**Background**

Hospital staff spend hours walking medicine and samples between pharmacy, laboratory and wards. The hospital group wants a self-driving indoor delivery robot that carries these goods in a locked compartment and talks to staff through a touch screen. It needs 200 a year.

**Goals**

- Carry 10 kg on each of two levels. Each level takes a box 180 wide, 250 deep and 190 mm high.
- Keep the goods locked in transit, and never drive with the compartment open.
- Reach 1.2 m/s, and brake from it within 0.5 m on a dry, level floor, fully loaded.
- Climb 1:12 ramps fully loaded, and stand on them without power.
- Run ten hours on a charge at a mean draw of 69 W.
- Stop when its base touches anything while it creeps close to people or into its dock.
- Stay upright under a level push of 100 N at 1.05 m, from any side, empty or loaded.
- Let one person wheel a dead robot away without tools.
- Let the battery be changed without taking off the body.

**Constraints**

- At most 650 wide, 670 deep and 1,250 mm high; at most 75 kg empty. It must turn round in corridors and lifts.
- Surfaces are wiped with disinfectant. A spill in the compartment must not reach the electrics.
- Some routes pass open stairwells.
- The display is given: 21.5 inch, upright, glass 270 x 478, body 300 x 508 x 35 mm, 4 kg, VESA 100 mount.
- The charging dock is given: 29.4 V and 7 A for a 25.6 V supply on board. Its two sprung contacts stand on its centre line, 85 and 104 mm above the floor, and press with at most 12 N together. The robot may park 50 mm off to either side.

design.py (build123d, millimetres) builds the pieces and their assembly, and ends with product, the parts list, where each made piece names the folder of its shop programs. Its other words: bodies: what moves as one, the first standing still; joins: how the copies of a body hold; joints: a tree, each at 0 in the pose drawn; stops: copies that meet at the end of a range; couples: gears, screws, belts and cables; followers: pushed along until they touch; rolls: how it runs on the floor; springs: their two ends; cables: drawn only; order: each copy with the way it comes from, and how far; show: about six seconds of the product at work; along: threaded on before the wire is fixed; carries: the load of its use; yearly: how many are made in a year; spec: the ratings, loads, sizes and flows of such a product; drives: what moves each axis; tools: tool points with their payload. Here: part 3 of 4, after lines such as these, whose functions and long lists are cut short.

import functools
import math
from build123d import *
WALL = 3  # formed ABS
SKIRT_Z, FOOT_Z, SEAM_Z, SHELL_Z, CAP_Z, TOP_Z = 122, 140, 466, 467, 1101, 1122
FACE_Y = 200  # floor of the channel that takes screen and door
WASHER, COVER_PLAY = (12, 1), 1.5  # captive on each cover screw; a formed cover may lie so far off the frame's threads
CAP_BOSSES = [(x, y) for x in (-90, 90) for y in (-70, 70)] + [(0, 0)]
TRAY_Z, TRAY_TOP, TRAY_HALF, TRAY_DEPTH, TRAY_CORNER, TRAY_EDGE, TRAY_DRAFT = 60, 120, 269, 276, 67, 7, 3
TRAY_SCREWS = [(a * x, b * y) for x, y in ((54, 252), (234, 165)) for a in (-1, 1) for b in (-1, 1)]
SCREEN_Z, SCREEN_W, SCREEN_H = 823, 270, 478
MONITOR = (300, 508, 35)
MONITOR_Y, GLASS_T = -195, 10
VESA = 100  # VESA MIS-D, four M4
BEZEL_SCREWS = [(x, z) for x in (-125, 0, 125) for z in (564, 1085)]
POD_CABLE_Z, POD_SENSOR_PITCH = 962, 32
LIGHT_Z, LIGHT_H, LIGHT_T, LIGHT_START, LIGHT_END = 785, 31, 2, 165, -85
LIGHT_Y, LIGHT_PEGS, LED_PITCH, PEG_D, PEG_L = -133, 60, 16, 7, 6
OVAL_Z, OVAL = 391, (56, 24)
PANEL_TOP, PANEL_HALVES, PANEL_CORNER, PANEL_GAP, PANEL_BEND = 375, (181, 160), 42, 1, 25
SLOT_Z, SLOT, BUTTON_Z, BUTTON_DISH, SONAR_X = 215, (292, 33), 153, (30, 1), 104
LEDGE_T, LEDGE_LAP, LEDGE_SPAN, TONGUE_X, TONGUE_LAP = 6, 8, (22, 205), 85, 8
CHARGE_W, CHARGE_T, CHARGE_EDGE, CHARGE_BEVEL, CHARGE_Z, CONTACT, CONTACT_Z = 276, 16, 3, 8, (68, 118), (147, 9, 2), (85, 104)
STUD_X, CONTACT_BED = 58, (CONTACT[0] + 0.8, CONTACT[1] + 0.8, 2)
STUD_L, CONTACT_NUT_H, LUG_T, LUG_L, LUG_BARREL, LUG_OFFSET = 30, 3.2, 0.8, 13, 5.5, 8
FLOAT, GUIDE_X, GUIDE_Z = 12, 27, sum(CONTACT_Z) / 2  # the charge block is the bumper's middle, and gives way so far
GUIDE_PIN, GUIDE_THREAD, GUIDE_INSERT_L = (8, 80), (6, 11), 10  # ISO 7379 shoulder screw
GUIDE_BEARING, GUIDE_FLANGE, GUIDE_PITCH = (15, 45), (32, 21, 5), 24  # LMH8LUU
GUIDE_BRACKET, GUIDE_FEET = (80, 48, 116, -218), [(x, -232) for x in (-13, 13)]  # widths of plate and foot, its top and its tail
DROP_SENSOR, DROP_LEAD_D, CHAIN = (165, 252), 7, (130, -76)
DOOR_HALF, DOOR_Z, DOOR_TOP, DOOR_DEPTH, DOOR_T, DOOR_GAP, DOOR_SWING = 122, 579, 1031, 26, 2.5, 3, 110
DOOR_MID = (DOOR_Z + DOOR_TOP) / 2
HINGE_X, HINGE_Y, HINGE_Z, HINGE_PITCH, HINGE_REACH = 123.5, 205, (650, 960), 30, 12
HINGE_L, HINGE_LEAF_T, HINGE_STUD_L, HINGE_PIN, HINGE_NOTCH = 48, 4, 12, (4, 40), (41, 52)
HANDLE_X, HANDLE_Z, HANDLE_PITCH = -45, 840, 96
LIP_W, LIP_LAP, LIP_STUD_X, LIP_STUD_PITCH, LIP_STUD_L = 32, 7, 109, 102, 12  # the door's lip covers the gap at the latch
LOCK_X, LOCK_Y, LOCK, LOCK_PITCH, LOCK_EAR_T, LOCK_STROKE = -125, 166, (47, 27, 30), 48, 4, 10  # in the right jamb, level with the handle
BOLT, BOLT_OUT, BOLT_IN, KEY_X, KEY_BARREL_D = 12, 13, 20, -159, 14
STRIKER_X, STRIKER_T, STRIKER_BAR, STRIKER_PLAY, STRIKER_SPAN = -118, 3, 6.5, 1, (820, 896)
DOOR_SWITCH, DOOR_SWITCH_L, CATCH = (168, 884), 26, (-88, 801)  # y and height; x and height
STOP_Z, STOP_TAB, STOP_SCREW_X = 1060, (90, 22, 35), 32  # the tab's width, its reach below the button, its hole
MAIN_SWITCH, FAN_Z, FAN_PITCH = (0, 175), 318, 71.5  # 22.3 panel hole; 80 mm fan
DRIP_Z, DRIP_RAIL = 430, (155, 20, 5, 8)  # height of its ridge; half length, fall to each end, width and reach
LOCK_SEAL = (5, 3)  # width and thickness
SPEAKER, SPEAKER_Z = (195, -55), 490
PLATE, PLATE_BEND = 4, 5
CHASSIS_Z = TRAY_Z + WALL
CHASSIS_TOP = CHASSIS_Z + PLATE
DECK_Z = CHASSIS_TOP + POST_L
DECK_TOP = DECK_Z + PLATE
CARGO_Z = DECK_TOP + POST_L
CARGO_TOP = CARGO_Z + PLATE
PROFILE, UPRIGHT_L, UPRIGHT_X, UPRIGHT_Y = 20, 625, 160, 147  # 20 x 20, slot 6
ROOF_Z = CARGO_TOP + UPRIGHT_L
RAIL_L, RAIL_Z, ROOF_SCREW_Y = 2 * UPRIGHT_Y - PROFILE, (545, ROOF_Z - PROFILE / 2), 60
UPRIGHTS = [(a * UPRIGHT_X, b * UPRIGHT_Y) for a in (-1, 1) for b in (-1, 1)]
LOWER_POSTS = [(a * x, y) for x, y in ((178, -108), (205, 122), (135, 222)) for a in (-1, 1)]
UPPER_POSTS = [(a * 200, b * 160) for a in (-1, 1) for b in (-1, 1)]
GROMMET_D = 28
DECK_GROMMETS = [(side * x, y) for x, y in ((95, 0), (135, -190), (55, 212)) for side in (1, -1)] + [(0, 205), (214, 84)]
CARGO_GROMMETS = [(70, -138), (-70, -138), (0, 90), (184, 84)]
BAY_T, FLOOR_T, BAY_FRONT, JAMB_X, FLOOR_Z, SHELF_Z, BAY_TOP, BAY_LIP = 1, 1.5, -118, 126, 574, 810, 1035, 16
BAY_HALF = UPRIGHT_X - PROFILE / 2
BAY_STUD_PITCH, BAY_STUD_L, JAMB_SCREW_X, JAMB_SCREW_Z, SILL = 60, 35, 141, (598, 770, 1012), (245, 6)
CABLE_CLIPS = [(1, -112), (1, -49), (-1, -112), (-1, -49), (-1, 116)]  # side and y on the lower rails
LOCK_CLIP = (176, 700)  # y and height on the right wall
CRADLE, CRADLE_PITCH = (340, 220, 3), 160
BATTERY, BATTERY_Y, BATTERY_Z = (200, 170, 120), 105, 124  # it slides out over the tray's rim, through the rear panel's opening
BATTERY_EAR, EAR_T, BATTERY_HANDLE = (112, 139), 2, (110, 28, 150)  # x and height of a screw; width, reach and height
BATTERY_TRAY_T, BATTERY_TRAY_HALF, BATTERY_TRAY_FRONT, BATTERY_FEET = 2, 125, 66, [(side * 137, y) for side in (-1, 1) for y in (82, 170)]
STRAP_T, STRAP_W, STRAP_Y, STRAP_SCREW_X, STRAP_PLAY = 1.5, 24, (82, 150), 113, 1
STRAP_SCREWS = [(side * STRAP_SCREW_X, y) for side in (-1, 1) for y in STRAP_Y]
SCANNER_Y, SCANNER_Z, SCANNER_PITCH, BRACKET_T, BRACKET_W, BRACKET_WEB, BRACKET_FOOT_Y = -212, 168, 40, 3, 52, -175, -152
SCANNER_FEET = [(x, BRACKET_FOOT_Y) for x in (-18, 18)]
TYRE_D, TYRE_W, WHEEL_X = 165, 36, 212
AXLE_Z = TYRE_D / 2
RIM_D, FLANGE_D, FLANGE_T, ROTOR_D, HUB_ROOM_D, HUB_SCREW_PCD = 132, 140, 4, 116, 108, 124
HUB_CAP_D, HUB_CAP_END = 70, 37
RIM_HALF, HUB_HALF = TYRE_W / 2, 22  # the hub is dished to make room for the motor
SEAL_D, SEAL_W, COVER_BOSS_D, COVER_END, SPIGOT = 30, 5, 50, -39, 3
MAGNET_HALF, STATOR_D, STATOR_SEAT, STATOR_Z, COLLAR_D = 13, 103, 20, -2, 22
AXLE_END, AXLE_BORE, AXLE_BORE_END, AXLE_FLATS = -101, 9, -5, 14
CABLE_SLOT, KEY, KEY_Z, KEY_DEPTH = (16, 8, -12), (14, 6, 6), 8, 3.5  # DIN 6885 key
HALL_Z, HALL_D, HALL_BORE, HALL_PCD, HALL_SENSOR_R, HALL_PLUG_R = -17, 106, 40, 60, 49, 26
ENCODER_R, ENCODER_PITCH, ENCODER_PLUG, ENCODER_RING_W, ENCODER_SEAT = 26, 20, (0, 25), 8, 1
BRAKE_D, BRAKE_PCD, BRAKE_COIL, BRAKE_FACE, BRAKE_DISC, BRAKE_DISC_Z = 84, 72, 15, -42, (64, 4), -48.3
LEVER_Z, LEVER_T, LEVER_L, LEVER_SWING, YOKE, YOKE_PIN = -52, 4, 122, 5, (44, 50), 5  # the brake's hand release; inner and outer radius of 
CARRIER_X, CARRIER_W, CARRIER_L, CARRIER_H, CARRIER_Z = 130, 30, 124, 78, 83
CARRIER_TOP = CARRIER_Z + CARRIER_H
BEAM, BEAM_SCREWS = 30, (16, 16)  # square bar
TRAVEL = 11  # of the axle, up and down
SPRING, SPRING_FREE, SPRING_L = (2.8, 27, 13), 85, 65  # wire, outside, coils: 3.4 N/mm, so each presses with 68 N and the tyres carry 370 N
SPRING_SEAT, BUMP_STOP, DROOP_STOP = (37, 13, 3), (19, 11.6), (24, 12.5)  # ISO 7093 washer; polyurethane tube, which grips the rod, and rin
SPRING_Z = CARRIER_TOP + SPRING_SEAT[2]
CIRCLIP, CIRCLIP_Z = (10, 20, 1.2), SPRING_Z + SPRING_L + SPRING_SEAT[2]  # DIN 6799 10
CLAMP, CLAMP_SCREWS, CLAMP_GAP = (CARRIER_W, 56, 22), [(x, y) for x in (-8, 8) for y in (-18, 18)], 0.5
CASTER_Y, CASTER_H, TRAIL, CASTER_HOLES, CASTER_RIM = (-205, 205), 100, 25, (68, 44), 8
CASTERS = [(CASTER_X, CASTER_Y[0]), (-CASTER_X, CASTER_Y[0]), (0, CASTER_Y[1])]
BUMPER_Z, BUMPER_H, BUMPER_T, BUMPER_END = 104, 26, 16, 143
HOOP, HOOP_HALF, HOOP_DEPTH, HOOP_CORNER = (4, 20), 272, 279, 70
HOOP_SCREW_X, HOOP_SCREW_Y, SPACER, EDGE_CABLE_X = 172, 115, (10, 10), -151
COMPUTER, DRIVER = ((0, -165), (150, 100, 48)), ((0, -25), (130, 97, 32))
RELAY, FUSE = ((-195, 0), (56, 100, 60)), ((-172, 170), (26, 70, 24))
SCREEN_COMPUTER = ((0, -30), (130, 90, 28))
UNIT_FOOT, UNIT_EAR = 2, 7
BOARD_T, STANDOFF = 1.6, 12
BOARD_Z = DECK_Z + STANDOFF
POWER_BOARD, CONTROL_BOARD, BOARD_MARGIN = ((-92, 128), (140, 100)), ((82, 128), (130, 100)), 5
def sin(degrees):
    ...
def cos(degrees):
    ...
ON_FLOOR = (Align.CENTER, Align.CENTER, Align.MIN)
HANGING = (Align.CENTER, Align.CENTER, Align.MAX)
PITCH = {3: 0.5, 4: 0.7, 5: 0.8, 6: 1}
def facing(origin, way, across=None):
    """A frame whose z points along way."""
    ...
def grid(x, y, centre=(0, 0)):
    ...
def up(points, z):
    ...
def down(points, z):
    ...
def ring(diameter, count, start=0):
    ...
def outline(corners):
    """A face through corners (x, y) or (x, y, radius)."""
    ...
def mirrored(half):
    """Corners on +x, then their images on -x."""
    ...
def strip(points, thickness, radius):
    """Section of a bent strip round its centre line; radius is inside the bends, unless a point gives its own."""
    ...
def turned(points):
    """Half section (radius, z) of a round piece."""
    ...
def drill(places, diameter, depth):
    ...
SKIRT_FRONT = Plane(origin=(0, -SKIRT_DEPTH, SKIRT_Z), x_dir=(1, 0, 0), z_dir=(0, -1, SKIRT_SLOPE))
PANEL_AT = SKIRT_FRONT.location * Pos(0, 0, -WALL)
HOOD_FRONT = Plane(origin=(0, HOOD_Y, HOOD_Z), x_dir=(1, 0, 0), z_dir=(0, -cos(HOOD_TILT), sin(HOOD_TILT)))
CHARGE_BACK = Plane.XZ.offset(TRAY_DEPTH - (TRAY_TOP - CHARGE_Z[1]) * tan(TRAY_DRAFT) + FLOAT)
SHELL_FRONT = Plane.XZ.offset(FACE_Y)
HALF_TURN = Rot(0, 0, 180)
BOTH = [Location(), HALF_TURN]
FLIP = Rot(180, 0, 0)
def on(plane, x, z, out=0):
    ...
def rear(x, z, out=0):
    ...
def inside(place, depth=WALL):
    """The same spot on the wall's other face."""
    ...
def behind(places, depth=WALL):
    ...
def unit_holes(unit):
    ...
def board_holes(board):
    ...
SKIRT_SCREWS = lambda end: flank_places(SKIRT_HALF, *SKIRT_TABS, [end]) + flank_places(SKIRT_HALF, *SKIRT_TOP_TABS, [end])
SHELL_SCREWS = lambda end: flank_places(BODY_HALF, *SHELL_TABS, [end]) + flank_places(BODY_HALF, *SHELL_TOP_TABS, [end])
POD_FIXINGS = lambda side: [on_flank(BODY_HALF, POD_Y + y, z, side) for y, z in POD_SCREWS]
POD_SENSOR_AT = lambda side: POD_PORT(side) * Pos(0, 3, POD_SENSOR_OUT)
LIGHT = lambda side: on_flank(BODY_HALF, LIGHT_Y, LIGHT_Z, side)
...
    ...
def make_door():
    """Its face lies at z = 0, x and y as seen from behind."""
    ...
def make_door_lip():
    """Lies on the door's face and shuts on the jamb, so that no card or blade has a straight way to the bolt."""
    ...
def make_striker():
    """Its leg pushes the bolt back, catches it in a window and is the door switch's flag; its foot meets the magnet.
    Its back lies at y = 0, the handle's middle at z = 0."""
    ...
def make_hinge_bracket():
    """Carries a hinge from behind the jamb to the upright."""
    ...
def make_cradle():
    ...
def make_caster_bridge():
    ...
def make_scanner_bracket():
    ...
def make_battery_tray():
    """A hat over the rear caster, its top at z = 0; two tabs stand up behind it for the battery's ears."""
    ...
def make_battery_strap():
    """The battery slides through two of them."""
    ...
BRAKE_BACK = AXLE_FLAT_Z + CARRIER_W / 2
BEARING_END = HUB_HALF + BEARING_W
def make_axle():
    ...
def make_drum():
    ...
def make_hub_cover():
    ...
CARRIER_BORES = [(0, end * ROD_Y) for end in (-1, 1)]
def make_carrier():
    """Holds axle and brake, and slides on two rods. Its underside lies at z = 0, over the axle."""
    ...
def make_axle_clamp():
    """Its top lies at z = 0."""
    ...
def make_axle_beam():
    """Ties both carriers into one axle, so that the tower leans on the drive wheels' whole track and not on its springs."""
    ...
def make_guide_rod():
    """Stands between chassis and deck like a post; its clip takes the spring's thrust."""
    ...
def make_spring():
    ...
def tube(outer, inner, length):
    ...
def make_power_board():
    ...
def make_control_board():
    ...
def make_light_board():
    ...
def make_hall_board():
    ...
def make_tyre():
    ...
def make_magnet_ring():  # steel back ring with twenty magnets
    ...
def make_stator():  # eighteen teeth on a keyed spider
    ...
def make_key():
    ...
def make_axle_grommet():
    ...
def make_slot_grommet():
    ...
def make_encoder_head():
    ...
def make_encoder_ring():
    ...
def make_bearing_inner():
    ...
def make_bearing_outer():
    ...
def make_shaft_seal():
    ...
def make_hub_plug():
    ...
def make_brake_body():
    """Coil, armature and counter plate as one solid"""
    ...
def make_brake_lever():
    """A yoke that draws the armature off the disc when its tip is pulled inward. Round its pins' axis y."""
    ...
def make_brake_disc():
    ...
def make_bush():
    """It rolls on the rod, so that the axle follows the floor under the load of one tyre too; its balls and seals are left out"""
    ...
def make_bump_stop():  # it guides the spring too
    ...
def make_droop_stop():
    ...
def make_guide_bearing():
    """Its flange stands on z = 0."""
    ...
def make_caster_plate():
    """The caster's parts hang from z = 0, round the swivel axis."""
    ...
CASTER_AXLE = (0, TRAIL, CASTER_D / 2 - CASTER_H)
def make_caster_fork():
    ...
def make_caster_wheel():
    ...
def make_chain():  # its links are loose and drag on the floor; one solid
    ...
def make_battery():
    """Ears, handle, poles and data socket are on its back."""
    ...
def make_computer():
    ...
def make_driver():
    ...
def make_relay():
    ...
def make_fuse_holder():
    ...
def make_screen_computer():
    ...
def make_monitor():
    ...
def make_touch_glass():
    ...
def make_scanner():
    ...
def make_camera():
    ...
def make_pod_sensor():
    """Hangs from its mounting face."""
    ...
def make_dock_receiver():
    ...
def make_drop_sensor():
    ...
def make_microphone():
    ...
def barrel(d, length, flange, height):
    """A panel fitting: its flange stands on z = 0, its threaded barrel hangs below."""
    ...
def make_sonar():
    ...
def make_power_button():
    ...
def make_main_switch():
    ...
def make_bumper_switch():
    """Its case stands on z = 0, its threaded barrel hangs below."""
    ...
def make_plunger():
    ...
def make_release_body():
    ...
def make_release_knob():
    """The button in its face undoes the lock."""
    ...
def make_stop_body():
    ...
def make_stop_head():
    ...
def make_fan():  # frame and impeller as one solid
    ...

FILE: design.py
def make_fan_guard():
    with BuildPart() as part:
        with BuildSketch():
            RectangleRounded(80, 80, 4)
            for radius in (38, 30, 22):
                Circle(radius, mode=Mode.SUBTRACT)
                Circle(radius - 6)
            with PolarLocations(26, 4, 45):
                Rectangle(28, 2)
        extrude(amount=2.5)
        drill(grid(FAN_PITCH, FAN_PITCH), 4.5, 2.5)
    return part.part


def make_speaker():
    with BuildPart() as part:
        Box(36, 58, 48, align=ON_FLOOR)
        Box(16, 86, UNIT_FOOT, align=ON_FLOOR)
        with Locations(facing((18, 0, SPEAKER_Z - CARGO_TOP), (-1, 0, 0))):
            Cone(19, 6, 7, align=ON_FLOOR, mode=Mode.SUBTRACT)
        drill([(0, end * 36) for end in (-1, 1)], 4.5, UNIT_FOOT)
    return part.part


def make_antenna():
    with BuildPart() as part:
        Box(90, 18, 2, align=HANGING)
    return part.part


def make_lock_body():
    """The bolt leaves its face at the origin, along x. It lies on the upright's back, with two ears outside the wall."""
    length, depth, height = LOCK
    seat, wall = UPRIGHT_Y + PROFILE / 2 - LOCK_Y, -BAY_HALF - LOCK_X
    key = facing((KEY_X - LOCK_X, FACE_Y - LOCK_Y, 0), (0, 1, 0))
    with BuildPart() as part:
        with Locations((-length / 2, seat + depth / 2)):
            Box(length, depth, height)
        with Locations(((wall - length) / 2, seat + LOCK_EAR_T / 2)):
            Box(length + wall, LOCK_EAR_T, LOCK_PITCH + 14)
        with Locations(key):
            Cylinder(KEY_BARREL_D / 2, FACE_Y - LOCK_Y - seat - depth, align=HANGING)
            Box(1.6, 7, 12, align=HANGING, mode=Mode.SUBTRACT)
        Box(2 * (BOLT_IN + LOCK_STROKE), BOLT + 0.1, BOLT + 0.1, mode=Mode.SUBTRACT)
        drill([facing((-UPRIGHT_X - LOCK_X, seat, z - HANDLE_Z), (0, 1, 0)) for z in LOCK_SCREW_Z], 5.5, LOCK_EAR_T)
    return part.part


def make_lock_bolt():
    """Bevelled at 45 degrees toward the door."""
    half = BOLT / 2
    with BuildPart() as part:
        extrude(outline([(-BOLT_IN, -half), (BOLT_OUT, -half), (BOLT_OUT, 1 - half), (BOLT_OUT + 1 - BOLT, half), (-BOLT_IN, half)]), half, both=True)
    return part.part


def make_door_switch():
    return barrel(12, DOOR_SWITCH_L, 17, 6)


def make_lock_seal():
    """Stuck to the bay's wall, close round the latch."""
    margin, t = LOCK_SEAL
    with BuildPart() as part:
        with BuildSketch():
            Rectangle(LOCK[1] + 2 * margin, LOCK[2] + 2 * margin)
            Rectangle(LOCK[1], LOCK[2], mode=Mode.SUBTRACT)
        extrude(amount=t)
    return part.part


def make_drip_rail():
    """Stuck to the rear skirt like a shallow roof. The skirt's face leans back, so the rail's top holds the water against it and leads it to both ends."""
    half, fall, width, reach = DRIP_RAIL
    with BuildPart() as part:
        extrude(outline([(half, -fall), (0, 0), (-half, -fall), (-half, -fall - width), (0, -width), (half, -fall - width)]), reach)
    return part.part


def make_catch():
    """Stands on the shelf's lip at z = 0."""
    with BuildPart() as part:
        with BuildSketch():
            RegularPolygon(6, 6, major_radius=False)
        extrude(amount=DOOR_DEPTH - DOOR_T - STRIKER_T)
        Cylinder(2, 5, align=HANGING)
    return part.part


def hinge_studs(way):
    """The fixed leaf reaches through the shell to the jamb; the moving one lies on the door."""
    return [facing((way * HINGE_REACH, -1 - HINGE_LEAF_T - WALL * (way > 0), end * HINGE_PITCH / 2), (0, 1, 0)) for end in (-1, 1)]


def hinge_leaf(way):
    """Round the pin's axis z; the leaf runs along x that way, behind y = -1, and has two studs on its back."""
    t, third = HINGE_LEAF_T + WALL * (way > 0), HINGE_L / 3
    with BuildPart() as leaf:
        with Locations((way * (HINGE_REACH / 2 + 5.6), -1 - t / 2)):
            Box(HINGE_REACH + 1.6, t, HINGE_L)
        knuckles = [(end * (third + 0.05), third - 0.1) for end in (-1, 1)] if way > 0 else [(0, third)]
        for z, length in knuckles:
            with Locations((0, 0, z)):
                Cylinder(HINGE_PIN[0], length)
                with Locations((way * 3, -1 - HINGE_LEAF_T / 2)):
                    Box(6, HINGE_LEAF_T, length)
        with Locations(*hinge_studs(way)):
            Cylinder(2, HINGE_STUD_L, align=HANGING)
    return leaf.part


def make_hinge_fixed():
    open_ = 180 - DOOR_SWING
    stop = lambda r: (r * cos(open_) - sin(open_), r * sin(open_) + cos(open_))
    with BuildPart() as part:
        add(hinge_leaf(1))
        extrude(outline([(5, -2), (9.5, -2), (9.5, 3), stop(10), stop(5.5), (5, 3)]), HINGE_L / 2, both=True)  # the lugs that stop the door
        with Locations((0, 5)):
            Box(20, 12, HINGE_L / 3 + 0.2, mode=Mode.SUBTRACT)
        drill([Pos(0, 0, HINGE_L / 2)], *HINGE_PIN)  # blind, so that the pin can't be driven out
    return part.part


def make_hinge_moving():
    with BuildPart() as part:
        add(hinge_leaf(-1))
        Hole(HINGE_PIN[0] / 2 + 0.04, HINGE_L)
    return part.part


def make_handle():
    half = HANDLE_PITCH / 2
    with BuildPart() as part:
        extrude(Plane.XZ * strip(mirrored([(half, 0), (half, 28)]), 9, 7), 5, both=True)
        drill([(end * half, 0) for end in (-1, 1)], 4, 9)
    return part.part


def make_cable_clip():
    with BuildPart() as part:
        with BuildSketch(Plane.XZ), Locations((0, 7)):
            RectangleRounded(22, 14, 1.5)
            RectangleRounded(19, 11, 1, mode=Mode.SUBTRACT)
            with Locations((7, 6)):
                Rectangle(1.5, 4, mode=Mode.SUBTRACT)
        extrude(amount=5, both=True)
    return part.part


def make_ring_lug():
    """Bent square, so that its lead runs beside the stud."""
    with BuildPart() as part:
        Cylinder(4.5, LUG_T, align=ON_FLOOR)
        Box(LUG_OFFSET, 5, LUG_T, align=(Align.MIN, Align.CENTER, Align.MIN))
        with Locations((LUG_OFFSET, 0)):
            Cylinder(LUG_BARREL / 2, LUG_L, align=ON_FLOOR)
        Hole(2.15, LUG_T)
    return part.part


def grommet(d, wall):
    groove, lip, bore = d / 2, d / 2 + 1.5, d / 2 - 2.5
    with BuildPart() as part:
        revolve(turned([(bore, -2), (lip - 1, -2), (lip, 0), (groove, 0), (groove, wall), (lip, wall), (lip - 1, wall + 2), (bore, wall + 2)]))
    return part.part


# ---------------------------------------------------------------- Fasteners
def screw(d, length, head, socket=0):
    """head: its half section from the bearing face up to the axis."""
    with BuildPart() as part:
        revolve(turned([(0, -length), (0.4 * d, -length), (d / 2, 0.1 * d - length), *head]))
        with BuildSketch(Plane.XY.offset(head[-1][1])):
            if socket:
                RegularPolygon(socket / 2, 6, major_radius=False)
            else:
                Rectangle(d, d / 4)
                Rectangle(d / 4, d)
        extrude(amount=-0.33 * d, mode=Mode.SUBTRACT)
    return part.part


def button_screw(d, length):  # ISO 7380
    r, h = {3: 2.85, 4: 3.8, 5: 4.75, 6: 5.25}[d], 0.55 * d
    return screw(d, length, [(d / 2, 0), (r, 0), (r, 0.15 * h), (0.62 * r, h, 0.4 * d), (0, h)], {3: 2, 4: 2.5, 5: 3, 6: 4}[d])


def cover_screw():
    """M4 x 8; its captive washer lies on z = 0."""
    with BuildPart() as part:
        add(Pos(0, 0, WASHER[1]) * button_screw(4, 8))
        Cylinder(WASHER[0] / 2, WASHER[1], align=ON_FLOOR)
    return part.part


def cap_screw(d, length):  # ISO 4762
    r = {4: 3.5, 6: 5}[d]
    return screw(d, length, [(d / 2, 0), (r, 0), (r, 0.9 * d), (0.9 * r, d), (0, d)], d - 1)


def shoulder_screw():
    """ISO 7379; its shoulder's end lies at z = 0."""
    (d, length), (thread, reach) = GUIDE_PIN, GUIDE_THREAD
    return screw(thread, reach, [(thread / 2, 0), (d / 2 - 0.015, 0), (d / 2 - 0.015, length), (6.5, length), (6.5, length + 5), (6, length + 5.5), (0, length + 5.5)], 4)


def sunk_screw(d, length):  # ISO 10642
    return screw(d, length, [(d / 2, -0.62 * d), (1.12 * d, 0), (0, 0)], 0.6 * d)


def tapping_screw(d, length):
    return screw(d, length, [(d / 2, 0), (0.95 * d, 0), (0.95 * d, 0.45 * d), (0.62 * d, 0.83 * d), (0, 0.83 * d)])


def nut(d, across, height):
    with BuildPart() as part:
        with BuildSketch():
            RegularPolygon(across / 2, 6, major_radius=False)
        extrude(amount=height)
        Hole(d / 2, height)
    return part.part


def lock_nut(d):  # ISO 10511
    across, height, top = {4: (7, 3.2, 5), 6: (10, 5.2, 7)}[d]
    with BuildPart() as part:
        add(nut(d, across, height))
        add(tube(0.94 * across, d, top))
    return part.part


def make_flange_nut():  # DIN 6923 M5
    with BuildPart() as part:
        add(nut(5, 8, 5))
        add(tube(11.8, 5, 1))
    return part.part


def clinch_nut(d):
    shank, body = {4: (2.7, 3.95), 5: (3.2, 4.35)}[d]
    with BuildPart() as part:
        revolve(turned([(d / 2, -0.9), (shank, -0.9), (shank, 0), (body, 0), (body, 2), (d / 2, 2)]))
    return part.part


def insert(d, length):
    with BuildPart() as part:
        Cylinder(d / 2 + 0.5, length, align=HANGING)
        Hole(d / 2, length)
    return part.part


def stud(d, length):
    with BuildPart() as part:
        Cylinder(d / 2, length, align=ON_FLOOR)
        chamfer(part.edges().sort_by(Axis.Z)[-1], 0.12 * d)
    return part.part


def dowel(d, length):  # ISO 2338
    with BuildPart() as part:
        Cylinder(d / 2, length, align=ON_FLOOR)
        chamfer(part.edges().filter_by(GeomType.CIRCLE), 0.1 * d)
    return part.part


def make_circlip():
    """It opens toward +x."""
    groove, outside, t = CIRCLIP
    with BuildPart() as part:
        add(tube(outside, groove, t))
        Box(outside, 0.87 * groove, 2 * t, align=(Align.MIN, Align.CENTER, Align.CENTER), mode=Mode.SUBTRACT)
    return part.part


# ---------------------------------------------------------------- Where each copy sits
HUBS = [turn * facing((WHEEL_X, 0, AXLE_Z), (1, 0, 0), (0, 0, 1)) for turn in BOTH]
SLIDERS = up(CARRIERS, CARRIER_Z)
LEVERS = [hub * Pos(0, 0, LEVER_Z) for hub in HUBS]
HINGES = [Pos(HINGE_X, HINGE_Y, z) for z in HINGE_Z]

DOOR = HALF_TURN * on(SHELL_FRONT, 0, DOOR_MID)
MONITOR_AT = on(SHELL_FRONT, 0, SCREEN_Z, -MONITOR_Y - FACE_Y)
CRADLE_AT = MONITOR_AT * Pos(0, 0, -MONITOR[2] - CRADLE[2])
LOCK_AT = Pos(LOCK_X, LOCK_Y, HANDLE_Z)
DOOR_SWITCH_AT = facing((-BAY_HALF, *DOOR_SWITCH), (-1, 0, 0), (0, 0, 1))
CATCH_AT = facing((CATCH[0], FACE_Y - DOOR_DEPTH, CATCH[1]), (0, 1, 0), (1, 0, 0))
FAN_AT = HALF_TURN * inside(on(SKIRT_FRONT, 0, FAN_Z))
STOP_AT = HALF_TURN * on(SHELL_FRONT, 0, STOP_Z)
SWITCH_AT = HALF_TURN * on(SKIRT_FRONT, *MAIN_SWITCH)
BUTTON_AT = on(SKIRT_FRONT, 0, BUTTON_Z, -BUTTON_DISH[1])
SONARS = [on(SKIRT_FRONT, side * SONAR_X, SLOT_Z, -WALL) for side in (1, -1)] + [HALF_TURN * on(SKIRT_FRONT, side * SONAR_X, SLOT_Z) for side in (1, -1)]
BAY_STUDS = [facing((a * (BAY_HALF - BAY_T), b * UPRIGHT_Y, z), (a, 0, 0), (0, 1, 0)) for a in (-1, 1) for b in (-1, 1) for z in BAY_STUD_Z]
CRADLE_SCREWS = [CRADLE_AT * Pos(x, y, CRADLE[2]) for x, y in grid(2 * UPRIGHT_X, CRADLE_PITCH)]
LOCK_SCREWS = [facing((-UPRIGHT_X, UPRIGHT_Y + PROFILE / 2 + LOCK_EAR_T, z), (0, 1, 0)) for z in LOCK_SCREW_Z]
LIGHT_BOARDS = [LIGHT(side) * Pos(0, 0, -PEG_L - BOARD_T) * turn for side, turn in zip((1, -1), BOTH)]
POD_SENSORS = [POD_SENSOR_AT(side) for side in (1, -1)]
LUGS = [inside(on(CHARGE_BACK, side * STUD_X, z), CONTACT_NUT_H) * Rot(0, 0, 90 - 90 * side) for side, z in LUG_STUDS]
CASTER_FIXINGS = [p for centre in CASTERS for p in grid(*CASTER_HOLES, centre)]
STANDOFFS = board_holes(POWER_BOARD) + board_holes(CONTROL_BOARD)
each = lambda frames, *places: [frame * place for frame in frames for place in places]

AT = {
    "Chassis": [Pos(0, 0, CHASSIS_Z)],
    "Tray": [Location()],
    "Tray screw": down(TRAY_SCREWS, TRAY_Z),
    "Charge block": [CHARGE_BACK.location],
    "Guide insert": [inside(p, 0) for p in GUIDES],
    "Guide pin": [inside(p, 0) for p in GUIDES],
    "Block spring": [inside(p, 0) for p in GUIDES],
    "Stop sleeve": [inside(p, FLOAT) for p in GUIDES],
    "Guide bracket": [Pos(0, 0, CHASSIS_TOP)],
    "Guide bracket screw": down(GUIDE_FEET, CHASSIS_Z),
    "Guide bearing": GUIDE_SEATS,
    "Guide bearing screw": each(GUIDE_FIXINGS, Pos(0, 0, GUIDE_FLANGE[2])),
    "Bumper switch": [PLUNGER_AT],
    "Bumper switch plunger": [PLUNGER_AT],
    "Bumper switch nut": [inside(PLUNGER_AT, PLATE)],
    "Contact": [on(CHARGE_BACK, 0, z, CHARGE_T - CONTACT[2] / 2) for z in CONTACT_Z],
    "Contact stud": [p * Pos(0, 0, CHARGE_T + CONTACT[2] / 2) * FLIP for p in CONTACT_STUDS],
    "Contact nut": [inside(p, 0) for p in CONTACT_STUDS],
    "Ring lug": LUGS,
    "Lug nut": each(LUGS, Pos(0, 0, LUG_T)),
    "Drop sensor": down(DROP_SENSORS, TRAY_Z),
    "Drop sensor screw": down(DROP_FIXINGS, TRAY_Z - 2),
    "Earthing chain": [Pos(*CHAIN, CHASSIS_Z)],
    "Chain screw": down([CHAIN], CHASSIS_Z - 1),
    "Caster bridge": up(CASTERS, CHASSIS_TOP),
    "Bridge screw": down(BRIDGE_FIXINGS, CHASSIS_Z),
    "Bridge nut": up(BRIDGE_FIXINGS, CHASSIS_TOP + PLATE),
    "Caster plate": up(CASTERS, CASTER_H),
    "Caster fork": up(CASTERS, CASTER_H),
    "Caster wheel": each(up(CASTERS, CASTER_H), facing(CASTER_AXLE, (1, 0, 0))),
    "Caster screw": down(CASTER_FIXINGS, CASTER_H - 3),
    "Caster nut": up(CASTER_FIXINGS, CASTER_H + PLATE),
    "Hoop spacer": behind(HOOP_SEATS, SPACER[1]),
    "Bumper hoop": [Pos(0, 0, BUMPER_Z)],
    "Hoop screw": each(HOOP_SEATS, Pos(0, 0, HOOP[0])),
    "Bumper rubber": [Pos(0, 0, BUMPER_Z)],
    "Axle": HUBS,
    "Key": each(HUBS, facing((STATOR_SEAT / 2 - KEY_DEPTH, 0, KEY_Z), (1, 0, 0), (0, 0, 1))),
    "Axle grommet": each(HUBS, Pos(0, 0, AXLE_END)),
    "Slot grommet": each(HUBS, facing((AXLE_BORE / 2, 0, CABLE_SLOT[2]), (1, 0, 0), (0, 0, 1))),
    "Stator": HUBS,
    "Hall board": each(HUBS, Pos(0, 0, HALL_Z - BOARD_T)),
    "Hall board screw": each(HUBS, *down(ring(HALL_PCD, 3, 60), HALL_Z - BOARD_T)),
    "Encoder head": each(HUBS, Pos(ENCODER_R, 0, 8)),
    "Encoder screw": each(HUBS, *up([(ENCODER_R, end * ENCODER_PITCH / 2) for end in (-1, 1)], 10)),
    "Encoder ring": each(HUBS, Pos(0, 0, HUB_HALF + ENCODER_SEAT - 2)),
    "Bearing inner ring": each(HUBS, Pos(0, 0, HUB_HALF), Pos(0, 0, -BEARING_END)),
    "Bearing outer ring": each(HUBS, Pos(0, 0, HUB_HALF), Pos(0, 0, -BEARING_END)),
    "Shaft seal": each(HUBS, Pos(0, 0, COVER_END + 1.5)),
    "Hub drum": HUBS,
    "Magnet ring": HUBS,
    "Tyre": HUBS,
    "Hub cover": HUBS,
    "Hub screw": each(HUBS, *down(ring(HUB_SCREW_PCD, 6), -RIM_HALF - FLANGE_T)),
    "Hub plug": each(HUBS, Pos(0, 0, HUB_CAP_END)),
    "Brake body": HUBS,
    "Brake lever": LEVERS,
    "Brake disc": each(HUBS, Pos(0, 0, BRAKE_DISC_Z)),
    "Brake screw": each(HUBS, *down(BRAKE_HOLES, BRAKE_BACK - CARRIER_W)),
    "Carrier": SLIDERS,
    "Axle clamp": each(SLIDERS, Pos(0, 0, -CLAMP_GAP)),
    "Clamp screw": each(SLIDERS, *down(CLAMP_SCREWS, -CLAMP_GAP - CLAMP[2])),
    "Bush": each(SLIDERS, *down(CARRIER_BORES, 0), *up(CARRIER_BORES, CARRIER_H)),
    "Axle beam": [Pos(0, 0, CARRIER_TOP)],
    "Beam screw": up(BEAM_FIXINGS, CARRIER_TOP + BEAM),
    "Guide rod": up(RODS, CHASSIS_TOP),
    "Rod screw": down(RODS, CHASSIS_Z) + up(RODS, DECK_TOP),
    "Droop stop": up(RODS, CHASSIS_TOP),
    "Bump stop": up(RODS, SPRING_Z + TRAVEL),
    "Spring": up(RODS, SPRING_Z),
    "Spring seat": up(RODS, SPRING_Z + SPRING_L) + up(RODS, CARRIER_TOP),
    "Spring clip": up(RODS, CIRCLIP_Z),
    "Post": up(LOWER_POSTS, CHASSIS_TOP) + up(UPPER_POSTS, DECK_TOP),
    "Post screw": down(LOWER_POSTS, CHASSIS_Z) + up(LOWER_POSTS, DECK_TOP) + down(UPPER_POSTS, DECK_Z) + up(UPPER_POSTS, CARGO_TOP),
    "Battery tray": [Pos(0, 0, BATTERY_Z)],
    "Battery": [Pos(0, BATTERY_Y, BATTERY_Z)],
    "Battery strap": [Pos(0, y, BATTERY_Z) for y in STRAP_Y],
    "Strap screw": up(STRAP_SCREWS, BATTERY_Z + STRAP_T),
    "Battery tray screw": up(BATTERY_FEET, CHASSIS_TOP + BATTERY_TRAY_T),
    "Battery screw": each(EAR_SCREWS, Pos(0, 0, EAR_T)),
    "Fuse holder": [Pos(*FUSE[0], CHASSIS_TOP)],
    "Scanner bracket": [Pos(0, 0, CHASSIS_TOP)],
    "Bracket screw": up(SCANNER_FEET, CHASSIS_TOP + BRACKET_T),
    "Laser scanner": [Pos(0, SCANNER_Y, SCANNER_Z)],
    "Scanner screw": down(grid(SCANNER_PITCH, SCANNER_PITCH, (0, SCANNER_Y)), SCANNER_Z - BRACKET_T),
    "Drive deck": [Pos(0, 0, DECK_Z)],
    "Grommet": up(DECK_GROMMETS, DECK_Z) + up(CARGO_GROMMETS, CARGO_Z) + up(CARGO_GROMMETS[:1], ROOF_Z),
    "Standoff": up(STANDOFFS, DECK_Z),
    "Power board": [Pos(*POWER_BOARD[0], BOARD_Z)],
    "Control board": [Pos(*CONTROL_BOARD[0], BOARD_Z)],
    "Board screw": up(STANDOFFS, BOARD_Z + BOARD_T),
    "Navigation computer": [Pos(*COMPUTER[0], DECK_TOP)],
    "Servo driver": [Pos(*DRIVER[0], DECK_TOP)],
    "Safety relay": [Pos(*RELAY[0], DECK_TOP)],
    "Unit screw": up(unit_holes(FUSE), CHASSIS_TOP + UNIT_FOOT) + up(unit_holes(COMPUTER) + unit_holes(DRIVER) + unit_holes(RELAY), DECK_TOP + UNIT_FOOT)
    + up(unit_holes(SCREEN_COMPUTER) + SPEAKER_FIXINGS, CARGO_TOP + UNIT_FOOT),
    "Cargo deck": [Pos(0, 0, CARGO_Z)],
    "Screen computer": [Pos(*SCREEN_COMPUTER[0], CARGO_TOP)],
    "Speaker": [place * turn for place, turn in zip(up(SPEAKERS, CARGO_TOP), BOTH)],
    "Upright": up(UPRIGHTS, CARGO_TOP),
    "Upright screw": down(UPRIGHTS, CARGO_Z),
    "Rail": [facing((side * UPRIGHT_X, -RAIL_L / 2, z), (0, 1, 0), (1, 0, 0)) for side in (-1, 1) for z in RAIL_Z],
    "Rail screw": [facing((side * UPRIGHT_X, end * (UPRIGHT_Y + PROFILE / 2), z), (0, end, 0)) for side in (-1, 1) for end in (-1, 1) for z in RAIL_Z],
    "Cable clip": [facing((side * (UPRIGHT_X + PROFILE / 2), y, RAIL_Z[0]), (side, 0, 0), (0, 1, 0)) for side, y in CABLE_CLIPS] + [facing((-BAY_HALF, *LOCK_CLIP), (-1, 0, 0), (0, 1, 0))],
    "Left bay wall": [Pos(0, 0, FLOOR_Z)],
    "Right bay wall": [Pos(0, 0, FLOOR_Z)],
    "Bay front": [Pos(0, BAY_FRONT, FLOOR_Z)],
    "Bay floor": [Pos(0, 0, FLOOR_Z - FLOOR_T)],
    "Bay roof": [Pos(0, 0, BAY_TOP)],
    "Shelf": [Pos(0, 0, SHELF_Z)],
    "Bay stud": BAY_STUDS[:-4] + behind(BAY_STUDS[-4:], PLATE),
    "Frame nut": each(BAY_STUDS, Pos(0, 0, BAY_T + PROFILE)) + [inside(p, CRADLE[2] + PROFILE) for p in CRADLE_SCREWS] + [inside(p, LOCK_EAR_T + PROFILE) for p in LOCK_SCREWS],
    "Hinge bracket": [Pos(0, 0, z) for z in HINGE_Z],
    "Clinch nut": [inside(p, WALL + BAY_T) for p in JAMB_SCREWS] + [inside(CATCH_AT, BAY_T)] + [inside(p, BATTERY_TRAY_T) for p in up(STRAP_SCREWS, BATTERY_Z) + EAR_SCREWS],
    "Lock body": [LOCK_AT],
    "Lock bolt": [LOCK_AT],
    "Lock screw": LOCK_SCREWS,
    "Lock seal": [facing((BAY_T - BAY_HALF, UPRIGHT_Y + PROFILE / 2 + LOCK[1] / 2, HANDLE_Z), (1, 0, 0), (0, 1, 0))],
    "Door switch": [DOOR_SWITCH_AT],
    "Door switch nut": [inside(DOOR_SWITCH_AT, BAY_T)],
    "Door catch": [CATCH_AT],
    "Screen cradle": [CRADLE_AT],
    "Cradle screw": CRADLE_SCREWS,
    "Monitor": [MONITOR_AT],
    "Touch glass": [MONITOR_AT],
    "Monitor screw": each([CRADLE_AT], *down(grid(VESA, VESA), 0)),
    "Screen gasket": [MONITOR_AT],
    "Top plate": [Pos(0, 0, ROOF_Z)],
    "Roof nut": up(ROOF_SCREWS, ROOF_Z + PLATE),
    "Roof screw": down(ROOF_SCREWS, ROOF_Z - PROFILE),
    "Release body": [RELEASE_AT],
    "Release knob": [RELEASE_AT],
    "Release nut": [inside(RELEASE_AT, PLATE)],
    "Skirt": BOTH,
    "Skirt screw": SKIRT_SCREWS(-1) + SKIRT_SCREWS(1),
    "Skirt seam": BOTH,
    "Waist seal": BOTH,
    "Ledge": each(BOTH, PANEL_AT * Pos(0, 0, -LEDGE_T), PANEL_AT * Rot(0, 180, 0)),
    "Panel lug": each(BOTH, PANEL_FIXINGS[0] * Pos(0, 0, -WALL - LEDGE_T), PANEL_FIXINGS[1] * Pos(0, 0, -WALL) * Rot(0, 180, 0)),
    "Ledge insert": each(BOTH, *behind(PANEL_FIXINGS)),
    "Front panel": [PANEL_AT],
    "Rear panel": [HALF_TURN * PANEL_AT],
    "Tongue": each(BOTH, on(SKIRT_FRONT, 0, PANEL_TOP, -2 * WALL)),
    "Panel screw": each(BOTH, *PANEL_FIXINGS),
    "Slot window": [on(SKIRT_FRONT, 0, SLOT_Z, -2 * WALL)],
    "Sonar": SONARS,
    "Sonar nut": [inside(p) for p in SONARS],
    "Power button": [BUTTON_AT],
    "Button nut": [inside(BUTTON_AT, WALL - BUTTON_DISH[1])],
    "Main switch": [SWITCH_AT],
    "Switch nut": [inside(SWITCH_AT), inside(STOP_AT)],
    "Fan": [FAN_AT],
    "Fan guard": [FAN_AT * Pos(0, 0, 25)],
    "Fan screw": each([FAN_AT], *down(grid(FAN_PITCH, FAN_PITCH), -WALL)),
    "Fan nut": each([FAN_AT], *up(grid(FAN_PITCH, FAN_PITCH), 27.5)),
    "Dock receiver": each(BOTH, inside(on(SKIRT_FRONT, 0, OVAL_Z))),
    "Oval window": each(BOTH, on(SKIRT_FRONT, 0, OVAL_Z, -WALL)),
    "Microphone": each(BOTH, inside(MICROPHONE_PORT)),
    "Drip rail": [HALF_TURN * on(SKIRT_FRONT, 0, DRIP_Z)],
    "Front shell": [Location()],
    "Rear shell": [HALF_TURN],
    "Shell screw": SHELL_SCREWS(-1) + SHELL_SCREWS(1) + JAMB_SCREWS + STOP_SCREWS,
    "Shell seam": BOTH,
    "Bezel": [on(SHELL_FRONT, 0, SCREEN_Z)],
    "Bezel insert": [on(SHELL_FRONT, x, z) * FLIP for x, z in BEZEL_SCREWS],
    "Bezel screw": [inside(on(SHELL_FRONT, x, z)) for x, z in BEZEL_SCREWS],
    "Left pod": [Location()],
    "Right pod": [Location()],
    "Pod insert": [p * FLIP for side in (1, -1) for p in POD_FIXINGS(side)],
    "Pod screw": [inside(p) for side in (1, -1) for p in POD_FIXINGS(side)],
    "Pod sensor": POD_SENSORS,
    "Pod sensor screw": each(POD_SENSORS, *down([(end * POD_SENSOR_PITCH / 2, 0) for end in (-1, 1)], -2)),
    "Light lens": [Pos(0, 0, LIGHT_Z), Pos(0, 0, LIGHT_Z) * Rot(0, 180, 0)],
    "Light board": LIGHT_BOARDS,
    "Light board screw": each(LIGHT_BOARDS, *down([(end * LIGHT_PEGS / 2, 0) for end in (-1, 1)], 0)),
    "Camera hood": [Location()],
    "Hood screw": [inside(p) for p in HOOD_FIXINGS],
    "Depth camera": [CAMERA_SEAT],
    "Camera screw": [inside(p, 2) for p in CAMERA_FIXINGS],
    "Red window": [HOOD_FRONT.location * Pos(0, 0, -WALL)],
    "Stop button": [STOP_AT],
    "Stop button head": [STOP_AT],
    "Cap": [Pos(0, 0, CAP_Z)],
    "Cap boss": up(CAP_BOSSES, ROOF_Z + PLATE),
    "Cap insert": down(CAP_BOSSES, ROOF_Z + PLATE),
    "Cap screw": down(CAP_BOSSES, ROOF_Z),
    "Antenna": [Pos(0, end * 40, TOP_Z - WALL) for end in (-1, 1)],
    "Door": [DOOR],
    "Door lip": [DOOR],
    "Lip stud": each([DOOR], *down(LIP_STUDS, DOOR_T)),
    "Lip nut": each([DOOR], *down(LIP_STUDS, -DOOR_T)),
    "Hinge fixed leaf": HINGES,
    "Hinge moving leaf": HINGES,
    "Hinge pin": each(HINGES, Pos(0, 0, HINGE_L / 2 - HINGE_PIN[1])),
    "Hinge nut": [inside(rear(HINGE_STUD_X, z), WALL + BAY_T + PLATE) for z in HINGE_STUD_Z] + [inside(rear(HINGE_X - HINGE_REACH, z), DOOR_T) for z in HINGE_STUD_Z],
    "Handle": [rear(HANDLE_X, HANDLE_Z)],
    "Striker": [Pos(0, FACE_Y - DOOR_T, HANDLE_Z)],
    "Handle screw": [inside(rear(HANDLE_X + end * HANDLE_PITCH / 2, HANDLE_Z), DOOR_T + STRIKER_T) for end in (-1, 1)],
}


def placed(name, piece):
    return [place * piece for place in AT[name]]


if __name__ == "__main__":
    assembly = Compound(children=[
        *placed("Chassis", make_chassis()),  # Chassis
        *placed("Tray", make_tray()),  # Tray
        *placed("Tray screw", cover_screw()),  # Tray screw
        *placed("Charge block", make_charge_block()),  # Charge block
        *placed("Guide insert", insert(GUIDE_THREAD[0], GUIDE_INSERT_L)),  # Guide insert
        *placed("Guide pin", shoulder_screw()),  # Guide pin
        *placed("Block spring", make_block_spring()),  # Block spring
        *placed("Stop sleeve", make_stop_sleeve()),  # Stop sleeve
        *placed("Guide bracket", make_guide_bracket()),  # Guide bracket
        *placed("Guide bracket screw", button_screw(5, 8)),  # Guide bracket screw
        *placed("Guide bearing", make_guide_bearing()),  # Guide bearing
        *placed("Guide bearing screw", button_screw(3, 10)),  # Guide bearing screw
        *placed("Bumper switch", make_bumper_switch()),  # Bumper switch
        *placed("Bumper switch plunger", make_plunger()),  # Bumper switch plunger
        *placed("Bumper switch nut", nut(12, 17, 4)),  # Bumper switch nut
        *placed("Contact", make_contact()),  # Contact
        *placed("Contact stud", stud(4, STUD_L)),  # Contact stud
        *placed("Contact nut", nut(4, 7, CONTACT_NUT_H)),  # Contact nut
        *placed("Ring lug", make_ring_lug()),  # Ring lug
        *placed("Lug nut", lock_nut(4)),  # Lug nut
        *placed("Drop sensor", make_drop_sensor()),  # Drop sensor
        *placed("Drop sensor screw", button_screw(3, 10)),  # Drop sensor screw
        *placed("Earthing chain", make_chain()),  # Earthing chain
        *placed("Chain screw", button_screw(4, 6)),  # Chain screw
        *placed("Caster bridge", make_caster_bridge()),  # Caster bridge
        *placed("Bridge screw", button_screw(6, 16)),  # Bridge screw
        *placed("Bridge nut", lock_nut(6)),  # Bridge nut
        *placed("Caster plate", make_caster_plate()),  # Caster plate
        *placed("Caster fork", make_caster_fork()),  # Caster fork
        *placed("Caster wheel", make_caster_wheel()),  # Caster wheel
        *placed("Caster screw", button_screw(6, 16)),  # Caster screw
        *placed("Caster nut", lock_nut(6)),  # Caster nut
        *placed("Hoop spacer", tube(SPACER[0], 5.3, SPACER[1])),  # Hoop spacer
        *placed("Bumper hoop", make_hoop()),  # Bumper hoop
        *placed("Hoop screw", sunk_screw(5, 20)),  # Hoop screw
        *placed("Bumper rubber", make_bumper_rubber()),  # Bumper rubber
        *placed("Axle", make_axle()),  # Axle
        *placed("Axle grommet", make_axle_grommet()),  # Axle grommet
        *placed("Slot grommet", make_slot_grommet()),  # Slot grommet
        *placed("Key", make_key()),  # Key
        *placed("Stator", make_stator()),  # Stator
        *placed("Hall board", make_hall_board()),  # Hall board
        *placed("Hall board screw", button_screw(3, 6)),  # Hall board screw
        *placed("Encoder head", make_encoder_head()),  # Encoder head
        *placed("Encoder screw", button_screw(3, 6)),  # Encoder screw
        *placed("Encoder ring", make_encoder_ring()),  # Encoder ring
        *placed("Bearing inner ring", make_bearing_inner()),  # Bearing inner ring
        *placed("Bearing outer ring", make_bearing_outer()),  # Bearing outer ring
        *placed("Shaft seal", make_shaft_seal()),  # Shaft seal
        *placed("Hub drum", make_drum()),  # Hub drum
        *placed("Magnet ring", make_magnet_ring()),  # Magnet ring
        *placed("Tyre", make_tyre()),  # Tyre
        *placed("Hub cover", make_hub_cover()),  # Hub cover
        *placed("Hub screw", cap_screw(4, 12)),  # Hub screw
        *placed("Hub plug", make_hub_plug()),  # Hub plug
        *placed("Brake body", make_brake_body()),  # Brake body
        *placed("Brake lever", make_brake_lever()),  # Brake lever
        *placed("Brake disc", make_brake_disc()),  # Brake disc
        *placed("Brake screw", cap_screw(4, 40)),  # Brake screw
        *placed("Carrier", make_carrier()),  # Carrier
        *placed("Axle clamp", make_axle_clamp()),  # Axle clamp
        *placed("Clamp screw", button_screw(6, 35)),  # Clamp screw
        *placed("Bush", make_bush()),  # Bush
        *placed("Axle beam", make_axle_beam()),  # Axle beam
        *placed("Beam screw", cap_screw(6, 45)),  # Beam screw
        *placed("Guide rod", make_guide_rod()),  # Guide rod
        *placed("Rod screw", button_screw(6, 16)),  # Rod screw
        *placed("Droop stop", make_droop_stop()),  # Droop stop
        *placed("Bump stop", make_bump_stop()),  # Bump stop
        *placed("Spring", make_spring()),  # Spring
        *placed("Spring seat", tube(*SPRING_SEAT)),  # Spring seat
        *placed("Spring clip", make_circlip()),  # Spring clip
        *placed("Post", make_post()),  # Post
        *placed("Post screw", button_screw(6, 16)),  # Post screw
        *placed("Battery tray", make_battery_tray()),  # Battery tray
        *placed("Battery", make_battery()),  # Battery
        *placed("Battery strap", make_battery_strap()),  # Battery strap
        *placed("Strap screw", button_screw(4, 8)),  # Strap screw
        *placed("Battery tray screw", button_screw(4, 8)),  # Battery tray screw
        *placed("Battery screw", button_screw(4, 8)),  # Battery screw
        *placed("Fuse holder", make_fuse_holder()),  # Fuse holder
        *placed("Scanner bracket", make_scanner_bracket()),  # Scanner bracket
        *placed("Bracket screw", button_screw(4, 8)),  # Bracket screw
        *placed("Laser scanner", make_scanner()),  # Laser scanner
        *placed("Scanner screw", button_screw(3, 8)),  # Scanner screw
        *placed("Drive deck", make_drive_deck()),  # Drive deck
        *placed("Grommet", grommet(GROMMET_D, PLATE)),  # Grommet
        *placed("Standoff", tube(4.2, 3, STANDOFF)),  # Standoff
        *placed("Power board", make_power_board()),  # Power board
        *placed("Control board", make_control_board()),  # Control board
        *placed("Board screw", button_screw(3, 6)),  # Board screw
        *placed("Navigation computer", make_computer()),  # Navigation computer
        *placed("Servo driver", make_driver()),  # Servo driver
        *placed("Safety relay", make_relay()),  # Safety relay
        *placed("Unit screw", button_screw(4, 6)),  # Unit screw
        *placed("Cargo deck", make_cargo_deck()),  # Cargo deck
        *placed("Screen computer", make_screen_computer()),  # Screen computer
        *placed("Speaker", make_speaker()),  # Speaker
        *placed("Upright", make_upright()),  # Upright
        *placed("Upright screw", button_screw(5, 16)),  # Upright screw
        *placed("Rail", make_rail()),  # Rail
        *placed("Rail screw", button_screw(5, 30)),  # Rail screw
        *placed("Cable clip", make_cable_clip()),  # Cable clip
        *placed("Left bay wall", make_left_bay_wall()),  # Left bay wall
        *placed("Right bay wall", make_right_bay_wall()),  # Right bay wall
        *placed("Bay front", make_bay_front()),  # Bay front
        *placed("Bay floor", make_bay_floor()),  # Bay floor
        *placed("Bay roof", make_bay_roof()),  # Bay roof
        *placed("Shelf", make_shelf()),  # Shelf
        *placed("Bay stud", stud(5, BAY_STUD_L)),  # Bay stud
        *placed("Frame nut", make_flange_nut()),  # Frame nut
        *placed("Hinge bracket", make_hinge_bracket()),  # Hinge bracket
        *placed("Clinch nut", clinch_nut(4)),  # Clinch nut
        *placed("Lock body", make_lock_body()),  # Lock body
        *placed("Lock bolt", make_lock_bolt()),  # Lock bolt
        *placed("Lock screw", button_screw(5, 30)),  # Lock screw
        *placed("Lock seal", make_lock_seal()),  # Lock seal
        *placed("Door switch", make_door_switch()),  # Door switch
        *placed("Door switch nut", nut(12, 17, 4)),  # Door switch nut
        *placed("Door catch", make_catch()),  # Door catch
        *placed("Screen cradle", make_cradle()),  # Screen cradle
        *placed("Cradle screw", button_screw(5, 30)),  # Cradle screw
        *placed("Monitor", make_monitor()),  # Monitor
        *placed("Touch glass", make_touch_glass()),  # Touch glass
        *placed("Monitor screw", button_screw(4, 10)),  # Monitor screw
        *placed("Screen gasket", make_screen_gasket()),  # Screen gasket
        *placed("Top plate", make_top_plate()),  # Top plate
        *placed("Roof nut", clinch_nut(5)),  # Roof nut
        *placed("Roof screw", button_screw(5, 30)),  # Roof screw
        *placed("Release body", make_release_body()),  # Release body

        *placed("Release knob", make_release_knob()),  # Release knob
        *placed("Release nut", nut(16, 20, 4)),  # Release nut
        *placed("Skirt", make_skirt()),  # Skirt
        *placed("Skirt screw", cover_screw()),  # Skirt screw
        *placed("Skirt seam", make_skirt_seam()),  # Skirt seam
        *placed("Waist seal", make_waist_seal()),  # Waist seal
        *placed("Ledge", make_ledge()),  # Ledge
        *placed("Panel lug", make_panel_lug()),  # Panel lug
        *placed("Ledge insert", insert(4, 6)),  # Ledge insert
        *placed("Front panel", make_front_panel()),  # Front panel
        *placed("Rear panel", make_rear_panel()),  # Rear panel
        *placed("Tongue", make_tongue()),  # Tongue
        *placed("Panel screw", button_screw(4, 8)),  # Panel screw
        *placed("Slot window", make_slot_window()),  # Slot window
        *placed("Sonar", make_sonar()),  # Sonar
        *placed("Sonar nut", nut(16, 20, 4)),  # Sonar nut
        *placed("Power button", make_power_button()),  # Power button
        *placed("Button nut", nut(19, 23, 4)),  # Button nut
        *placed("Main switch", make_main_switch()),  # Main switch
        *placed("Switch nut", nut(22, 27, 4)),  # Switch nut
        *placed("Fan", make_fan()),  # Fan
        *placed("Fan guard", make_fan_guard()),  # Fan guard
        *placed("Fan screw", button_screw(4, 40)),  # Fan screw
        *placed("Fan nut", lock_nut(4)),  # Fan nut
        *placed("Dock receiver", make_dock_receiver()),  # Dock receiver
        *placed("Oval window", make_oval_window()),  # Oval window
        *placed("Microphone", make_microphone()),  # Microphone
        *placed("Drip rail", make_drip_rail()),  # Drip rail
        *placed("Front shell", make_front_shell()),  # Front shell
        *placed("Rear shell", make_rear_shell()),  # Rear shell
        *placed("Shell screw", cover_screw()),  # Shell screw
        *placed("Shell seam", make_shell_seam()),  # Shell seam
        *placed("Bezel", make_bezel()),  # Bezel
        *placed("Bezel insert", insert(3, 5)),  # Bezel insert
        *placed("Bezel screw", button_screw(3, 6)),  # Bezel screw
        *placed("Left pod", make_left_pod()),  # Left pod
        *placed("Right pod", make_right_pod()),  # Right pod
        *placed("Pod insert", insert(4, 6)),  # Pod insert
        *placed("Pod screw", button_screw(4, 8)),  # Pod screw
        *placed("Pod sensor", make_pod_sensor()),  # Pod sensor
        *placed("Pod sensor screw", tapping_screw(2.2, 6.5)),  # Pod sensor screw
        *placed("Light lens", make_lens()),  # Light lens
        *placed("Light board", make_light_board()),  # Light board
        *placed("Light board screw", tapping_screw(2.2, 6.5)),  # Light board screw
        *placed("Camera hood", make_hood()),  # Camera hood
        *placed("Hood screw", tapping_screw(2.9, 9.5)),  # Hood screw
        *placed("Depth camera", make_camera()),  # Depth camera
        *placed("Camera screw", tapping_screw(2.2, 6.5)),  # Camera screw
        *placed("Red window", make_red_window()),  # Red window
        *placed("Stop button", make_stop_body()),  # Stop button
        *placed("Stop button head", make_stop_head()),  # Stop button head
        *placed("Cap", make_cap()),  # Cap
        *placed("Cap boss", make_cap_boss()),  # Cap boss
        *placed("Cap insert", insert(4, 6)),  # Cap insert
        *placed("Cap screw", button_screw(4, 10)),  # Cap screw
        *placed("Antenna", make_antenna()),  # Antenna
        *placed("Door", make_door()),  # Door
        *placed("Door lip", make_door_lip()),  # Door lip
        *placed("Lip stud", stud(4, LIP_STUD_L)),  # Lip stud
        *placed("Lip nut", lock_nut(4)),  # Lip nut
        *placed("Hinge fixed leaf", make_hinge_fixed()),  # Hinge fixed leaf
        *placed("Hinge moving leaf", make_hinge_moving()),  # Hinge moving leaf
        *placed("Hinge pin", dowel(*HINGE_PIN)),  # Hinge pin
        *placed("Hinge nut", lock_nut(4)),  # Hinge nut
        *placed("Handle", make_handle()),  # Handle
        *placed("Striker", make_striker()),  # Striker
        *placed("Handle screw", button_screw(4, 12)),  # Handle screw
    ])


# ---------------------------------------------------------------- Product
WHITE, WHITE_PAINT, DARK, BLACK = "#dfe3e5 plastic", "#dfe3e5 paint", "#2c3032 plastic", "black paint"
CASTER_UNIT = "plate swivel castor 75 x 28, 100 high, 50 kg"
MOTOR_UNIT = "frameless outrunner motor 116 x 26, 24 V 150 W, 5.5 N m rated, 13 N m peak"
ENCODER_UNIT = "magnetic ring encoder 4096 counts, 5 V"
BRAKE_UNIT = "spring-applied brake 84 x 25 with hand release lever, 6 N m, square hub 28, 24 V 18 W to open and 1.5 W held"
RELEASE_UNIT = "button-locking pull control M16 with Bowden cable and break contact, stroke 30, holds 100 N"
PLUNGER_UNIT = "plunger limit switch M12, two break contacts that open after 1.5, stroke 13, spring 3 N, 24 V 1 A"
LOCK_UNIT = "solenoid slam latch 12 V 6 W, stroke 10, spring 4 N, with bolt contact and key override"
SCREEN_UNIT = "open-frame touch monitor 21.5 inch, 12 V 16 W"
STOP_UNIT = "emergency stop button 22 mm, two break contacts"
HINGE_UNIT = "stainless loose-pin stop hinge 48 with M4 studs, opens 110 degrees"
COVER_SCREW = "screw M4x8 with captive 12 washer and nylon patch"
SIDES, CORNERS = ("left", "right"), ("front left", "front right", "rear")
X, Y, Z = (1, 0, 0), (0, 1, 0), (0, 0, 1)


def made(folder, material, finish):
    return dict(folder=folder, material=material, finish=finish)


def spot(place, *point):
    return [round(v, 2) for v in (place * Pos(*point or (0, 0, 0))).position]


def tapped(places, d, depth):
    return [{"male": False, "d": d, "pitch": PITCH[d], "from": spot(p), "to": spot(p, 0, 0, -depth)} for p in places]


def male(places, d, length):
    return [{**thread, "male": True} for thread in tapped(places, d, length)]


COVER_SCREW_DATA = dict(finish="stainless steel", grams=2, threads=male([Location()], 4, 8 - WASHER[1]))


def barrel_thread(d, length):
    return [{"male": True, "d": d, "pitch": 1, "from": [0, 0, 0], "to": [0, 0, -length]}]


def nut_thread(d):
    return [{"male": False, "d": d, "pitch": 1, "from": [0, 0, 0], "to": [0, 0, 4]}]


def copies(name, numbers=None):
    return [f"{name}-{n}" for n in numbers or range(1, len(AT[name]) + 1)]


def share(name, k, parts=2):
    """The numbers of the k-th equal share of a piece's copies."""
    count = len(AT[name]) // parts
    return range(k * count + 1, (k + 1) * count + 1)


def shares(names, k, parts=2):
    return [copy for name in names for copy in copies(name, share(name, k, parts))]


def pairs(first, second, how):
    """Joins each copy of first to the copy of second that carries it."""
    return [[copy, f"{second}-{k * len(AT[second]) // len(AT[first]) + 1}", how] for k, copy in enumerate(copies(first))]


def put(names, way=None, travel=40, **more):
    names = [names] if isinstance(names, str) else names
    return [{"put": names, **({"from": [round(v, 5) for v in way], "travel": travel} if way else {}), **more}]


def fit(name, numbers=None, travel=30, sense=1):
    """Steps that bring copies in along their own z."""
    ways = {}
    for n in numbers or range(1, len(AT[name]) + 1):
        ways.setdefault(tuple(round(sense * v, 5) + 0 for v in Plane(AT[name][n - 1]).z_dir), []).append(f"{name}-{n}")
    return [step for way, names in ways.items() for step in put(names, way, travel)]


def sideways(name, numbers, first):
    """Steps that bring copies in from their own side of the tower; first is their last move, reversed."""
    return [put([f"{name}-{n}" for n in numbers if side * AT[name][n - 1].position.X > 0], path=[list(first), [side * 80, 0, 0]]) for side in (-1, 1)]


def group(name, *steps):
    return [{"group": name, "steps": sum(steps, [])}]


def drive_steps(k):
    side, n, out = SIDES[k], k + 1, (1 - 2 * k, 0, 0)
    inward = (-out[0], 0, 0)
    own = lambda name, travel=30, sense=1: fit(name, share(name, k), travel, sense)
    bearing = lambda number: [f"Bearing inner ring-{number}", f"Bearing outer ring-{number}"]
    return (
        group(f"{side} drum", put(f"Hub drum-{n}"), put(bearing(2 * k + 1), inward, 60), own("Encoder ring", 50, -1), own("Magnet ring", 45, -1), own("Tyre", 50, -1))
        + group(f"{side} cover", put(f"Hub cover-{n}"), own("Shaft seal"), put(bearing(2 * k + 2), out, 20))
        + group(f"{side} carrier", put(f"Carrier-{n}"), own("Bush"))
        + group(f"{side} drive", put(f"Axle-{n}"), own("Axle grommet", sense=-1), own("Slot grommet"), own("Key"), own("Stator", 55), own("Hall board", 90, -1), own("Hall board screw"), own("Encoder head"), own("Encoder screw"),
                put(f"@{side} drum", out, 65), put(f"@{side} cover", inward, 95), own("Hub screw"), own("Hub plug"), put(shares(["Brake body", "Brake lever", "Brake disc"], k), inward, 65),
                put(f"@{side} carrier", Z, 200), own("Axle clamp", 80, -1), own("Clamp screw", 40), own("Brake screw", 45))
        + put(f"@{side} drive", Z, 240)
    )


def skirt_steps(k):
    end, n, face = ("front", "rear")[k], k + 1, Plane(BOTH[k] * SKIRT_FRONT.location)
    own = lambda name, travel=30, sense=1: fit(name, share(name, k), travel, sense)
    fittings = fit("Slot window", sense=-1) + fit("Power button") + fit("Button nut") if k == 0 else (
        fit("Main switch", travel=45) + fit("Switch nut", [1], 45) + fit("Fan") + fit("Fan guard") + fit("Fan screw", travel=45) + fit("Fan nut"))
    return (
        group(f"{end} panel", put(f"{end.title()} panel-1"), own("Tongue", sense=-1), fittings, own("Sonar"), own("Sonar nut"))
        + group(f"{end} skirt", put(f"Skirt-{n}"), put(shares(["Ledge"], k), -face.z_dir, 20), put(shares(["Panel lug"], k), (0, 1 - 2 * k, 0), 20), own("Ledge insert"),
                own("Dock receiver"), own("Oval window"), own("Microphone"), fit("Drip rail") if k else [], put(f"Skirt seam-{n}", (2 * k - 1, 0, 0)), own("Waist seal"),
                put(f"@{end} panel", path=[spot(Pos(face.y_dir * -10)), spot(Pos(face.z_dir * 60))]), own("Panel screw"))
        + put(f"@{end} skirt", (0, 2 * k - 1, 0), 300) + own("Skirt screw")
    )


def pod_steps(k):
    side, n = SIDES[k], k + 1
    own = lambda name: fit(name, share(name, k), 55)
    return group(f"{side} pod", put(f"{side.title()} pod-1"), own("Pod insert"), fit("Pod sensor", [n], 55, -1), own("Pod sensor screw"))


def pod_and_light(k):
    side, out = SIDES[k], Plane(LIGHT(1 - 2 * k)).z_dir
    own = lambda name, sense=1: fit(name, share(name, k), sense=sense)
    return put(f"@{side} pod", out, 30) + own("Pod screw") + put(f"Light lens-{k + 1}", path=[[0, -0.4, 0], spot(Pos(out * 45))]) + own("Light board", -1) + own("Light board screw")


DOWN, FRONT = (0, 0, -1), (0, -1, 0)
RIGHT = (-1, 0, 0)
RIGHT_JAMB_NUTS, LEFT_JAMB_NUTS, CATCH_NUTS, BATTERY_NUTS = range(1, 4), range(4, 7), [7], range(8, 14)
BOSSES = share("Cap boss", 0, 1)


def ladder_steps(k, side, clips):
    own = lambda name: copies(name, share(name, k))
    return group(f"{side} ladder", put(own("Upright")[0]), put(own("Rail"), Y), put(own("Upright")[1], Y), fit("Rail screw", share("Rail screw", k), 40), fit("Cable clip", clips))


# Screws that clamp metal go in with medium threadlocker, except under lock nuts. None is used on a screw that touches plastic: the cover screws have a nylon patch and are set to 0.6 N m.
# The axle clamps' screws are set crosswise to 8 N m.
# The door switch's thread and nut are set in silicone, which closes its hole in the bay's wall.
ORDER = sum([
    put("Chassis-1"), fit("Caster bridge"), fit("Bridge screw"), fit("Bridge nut", travel=45),
    *(put(shares(["Caster plate", "Caster fork", "Caster wheel"], k, 3), DOWN, 110) for k in range(3)), fit("Caster screw", travel=55), fit("Caster nut"),
    put("Tray-1", DOWN, 120), fit("Tray screw"), fit("Drop sensor"), fit("Drop sensor screw"), fit("Earthing chain", sense=-1), fit("Chain screw", travel=70),
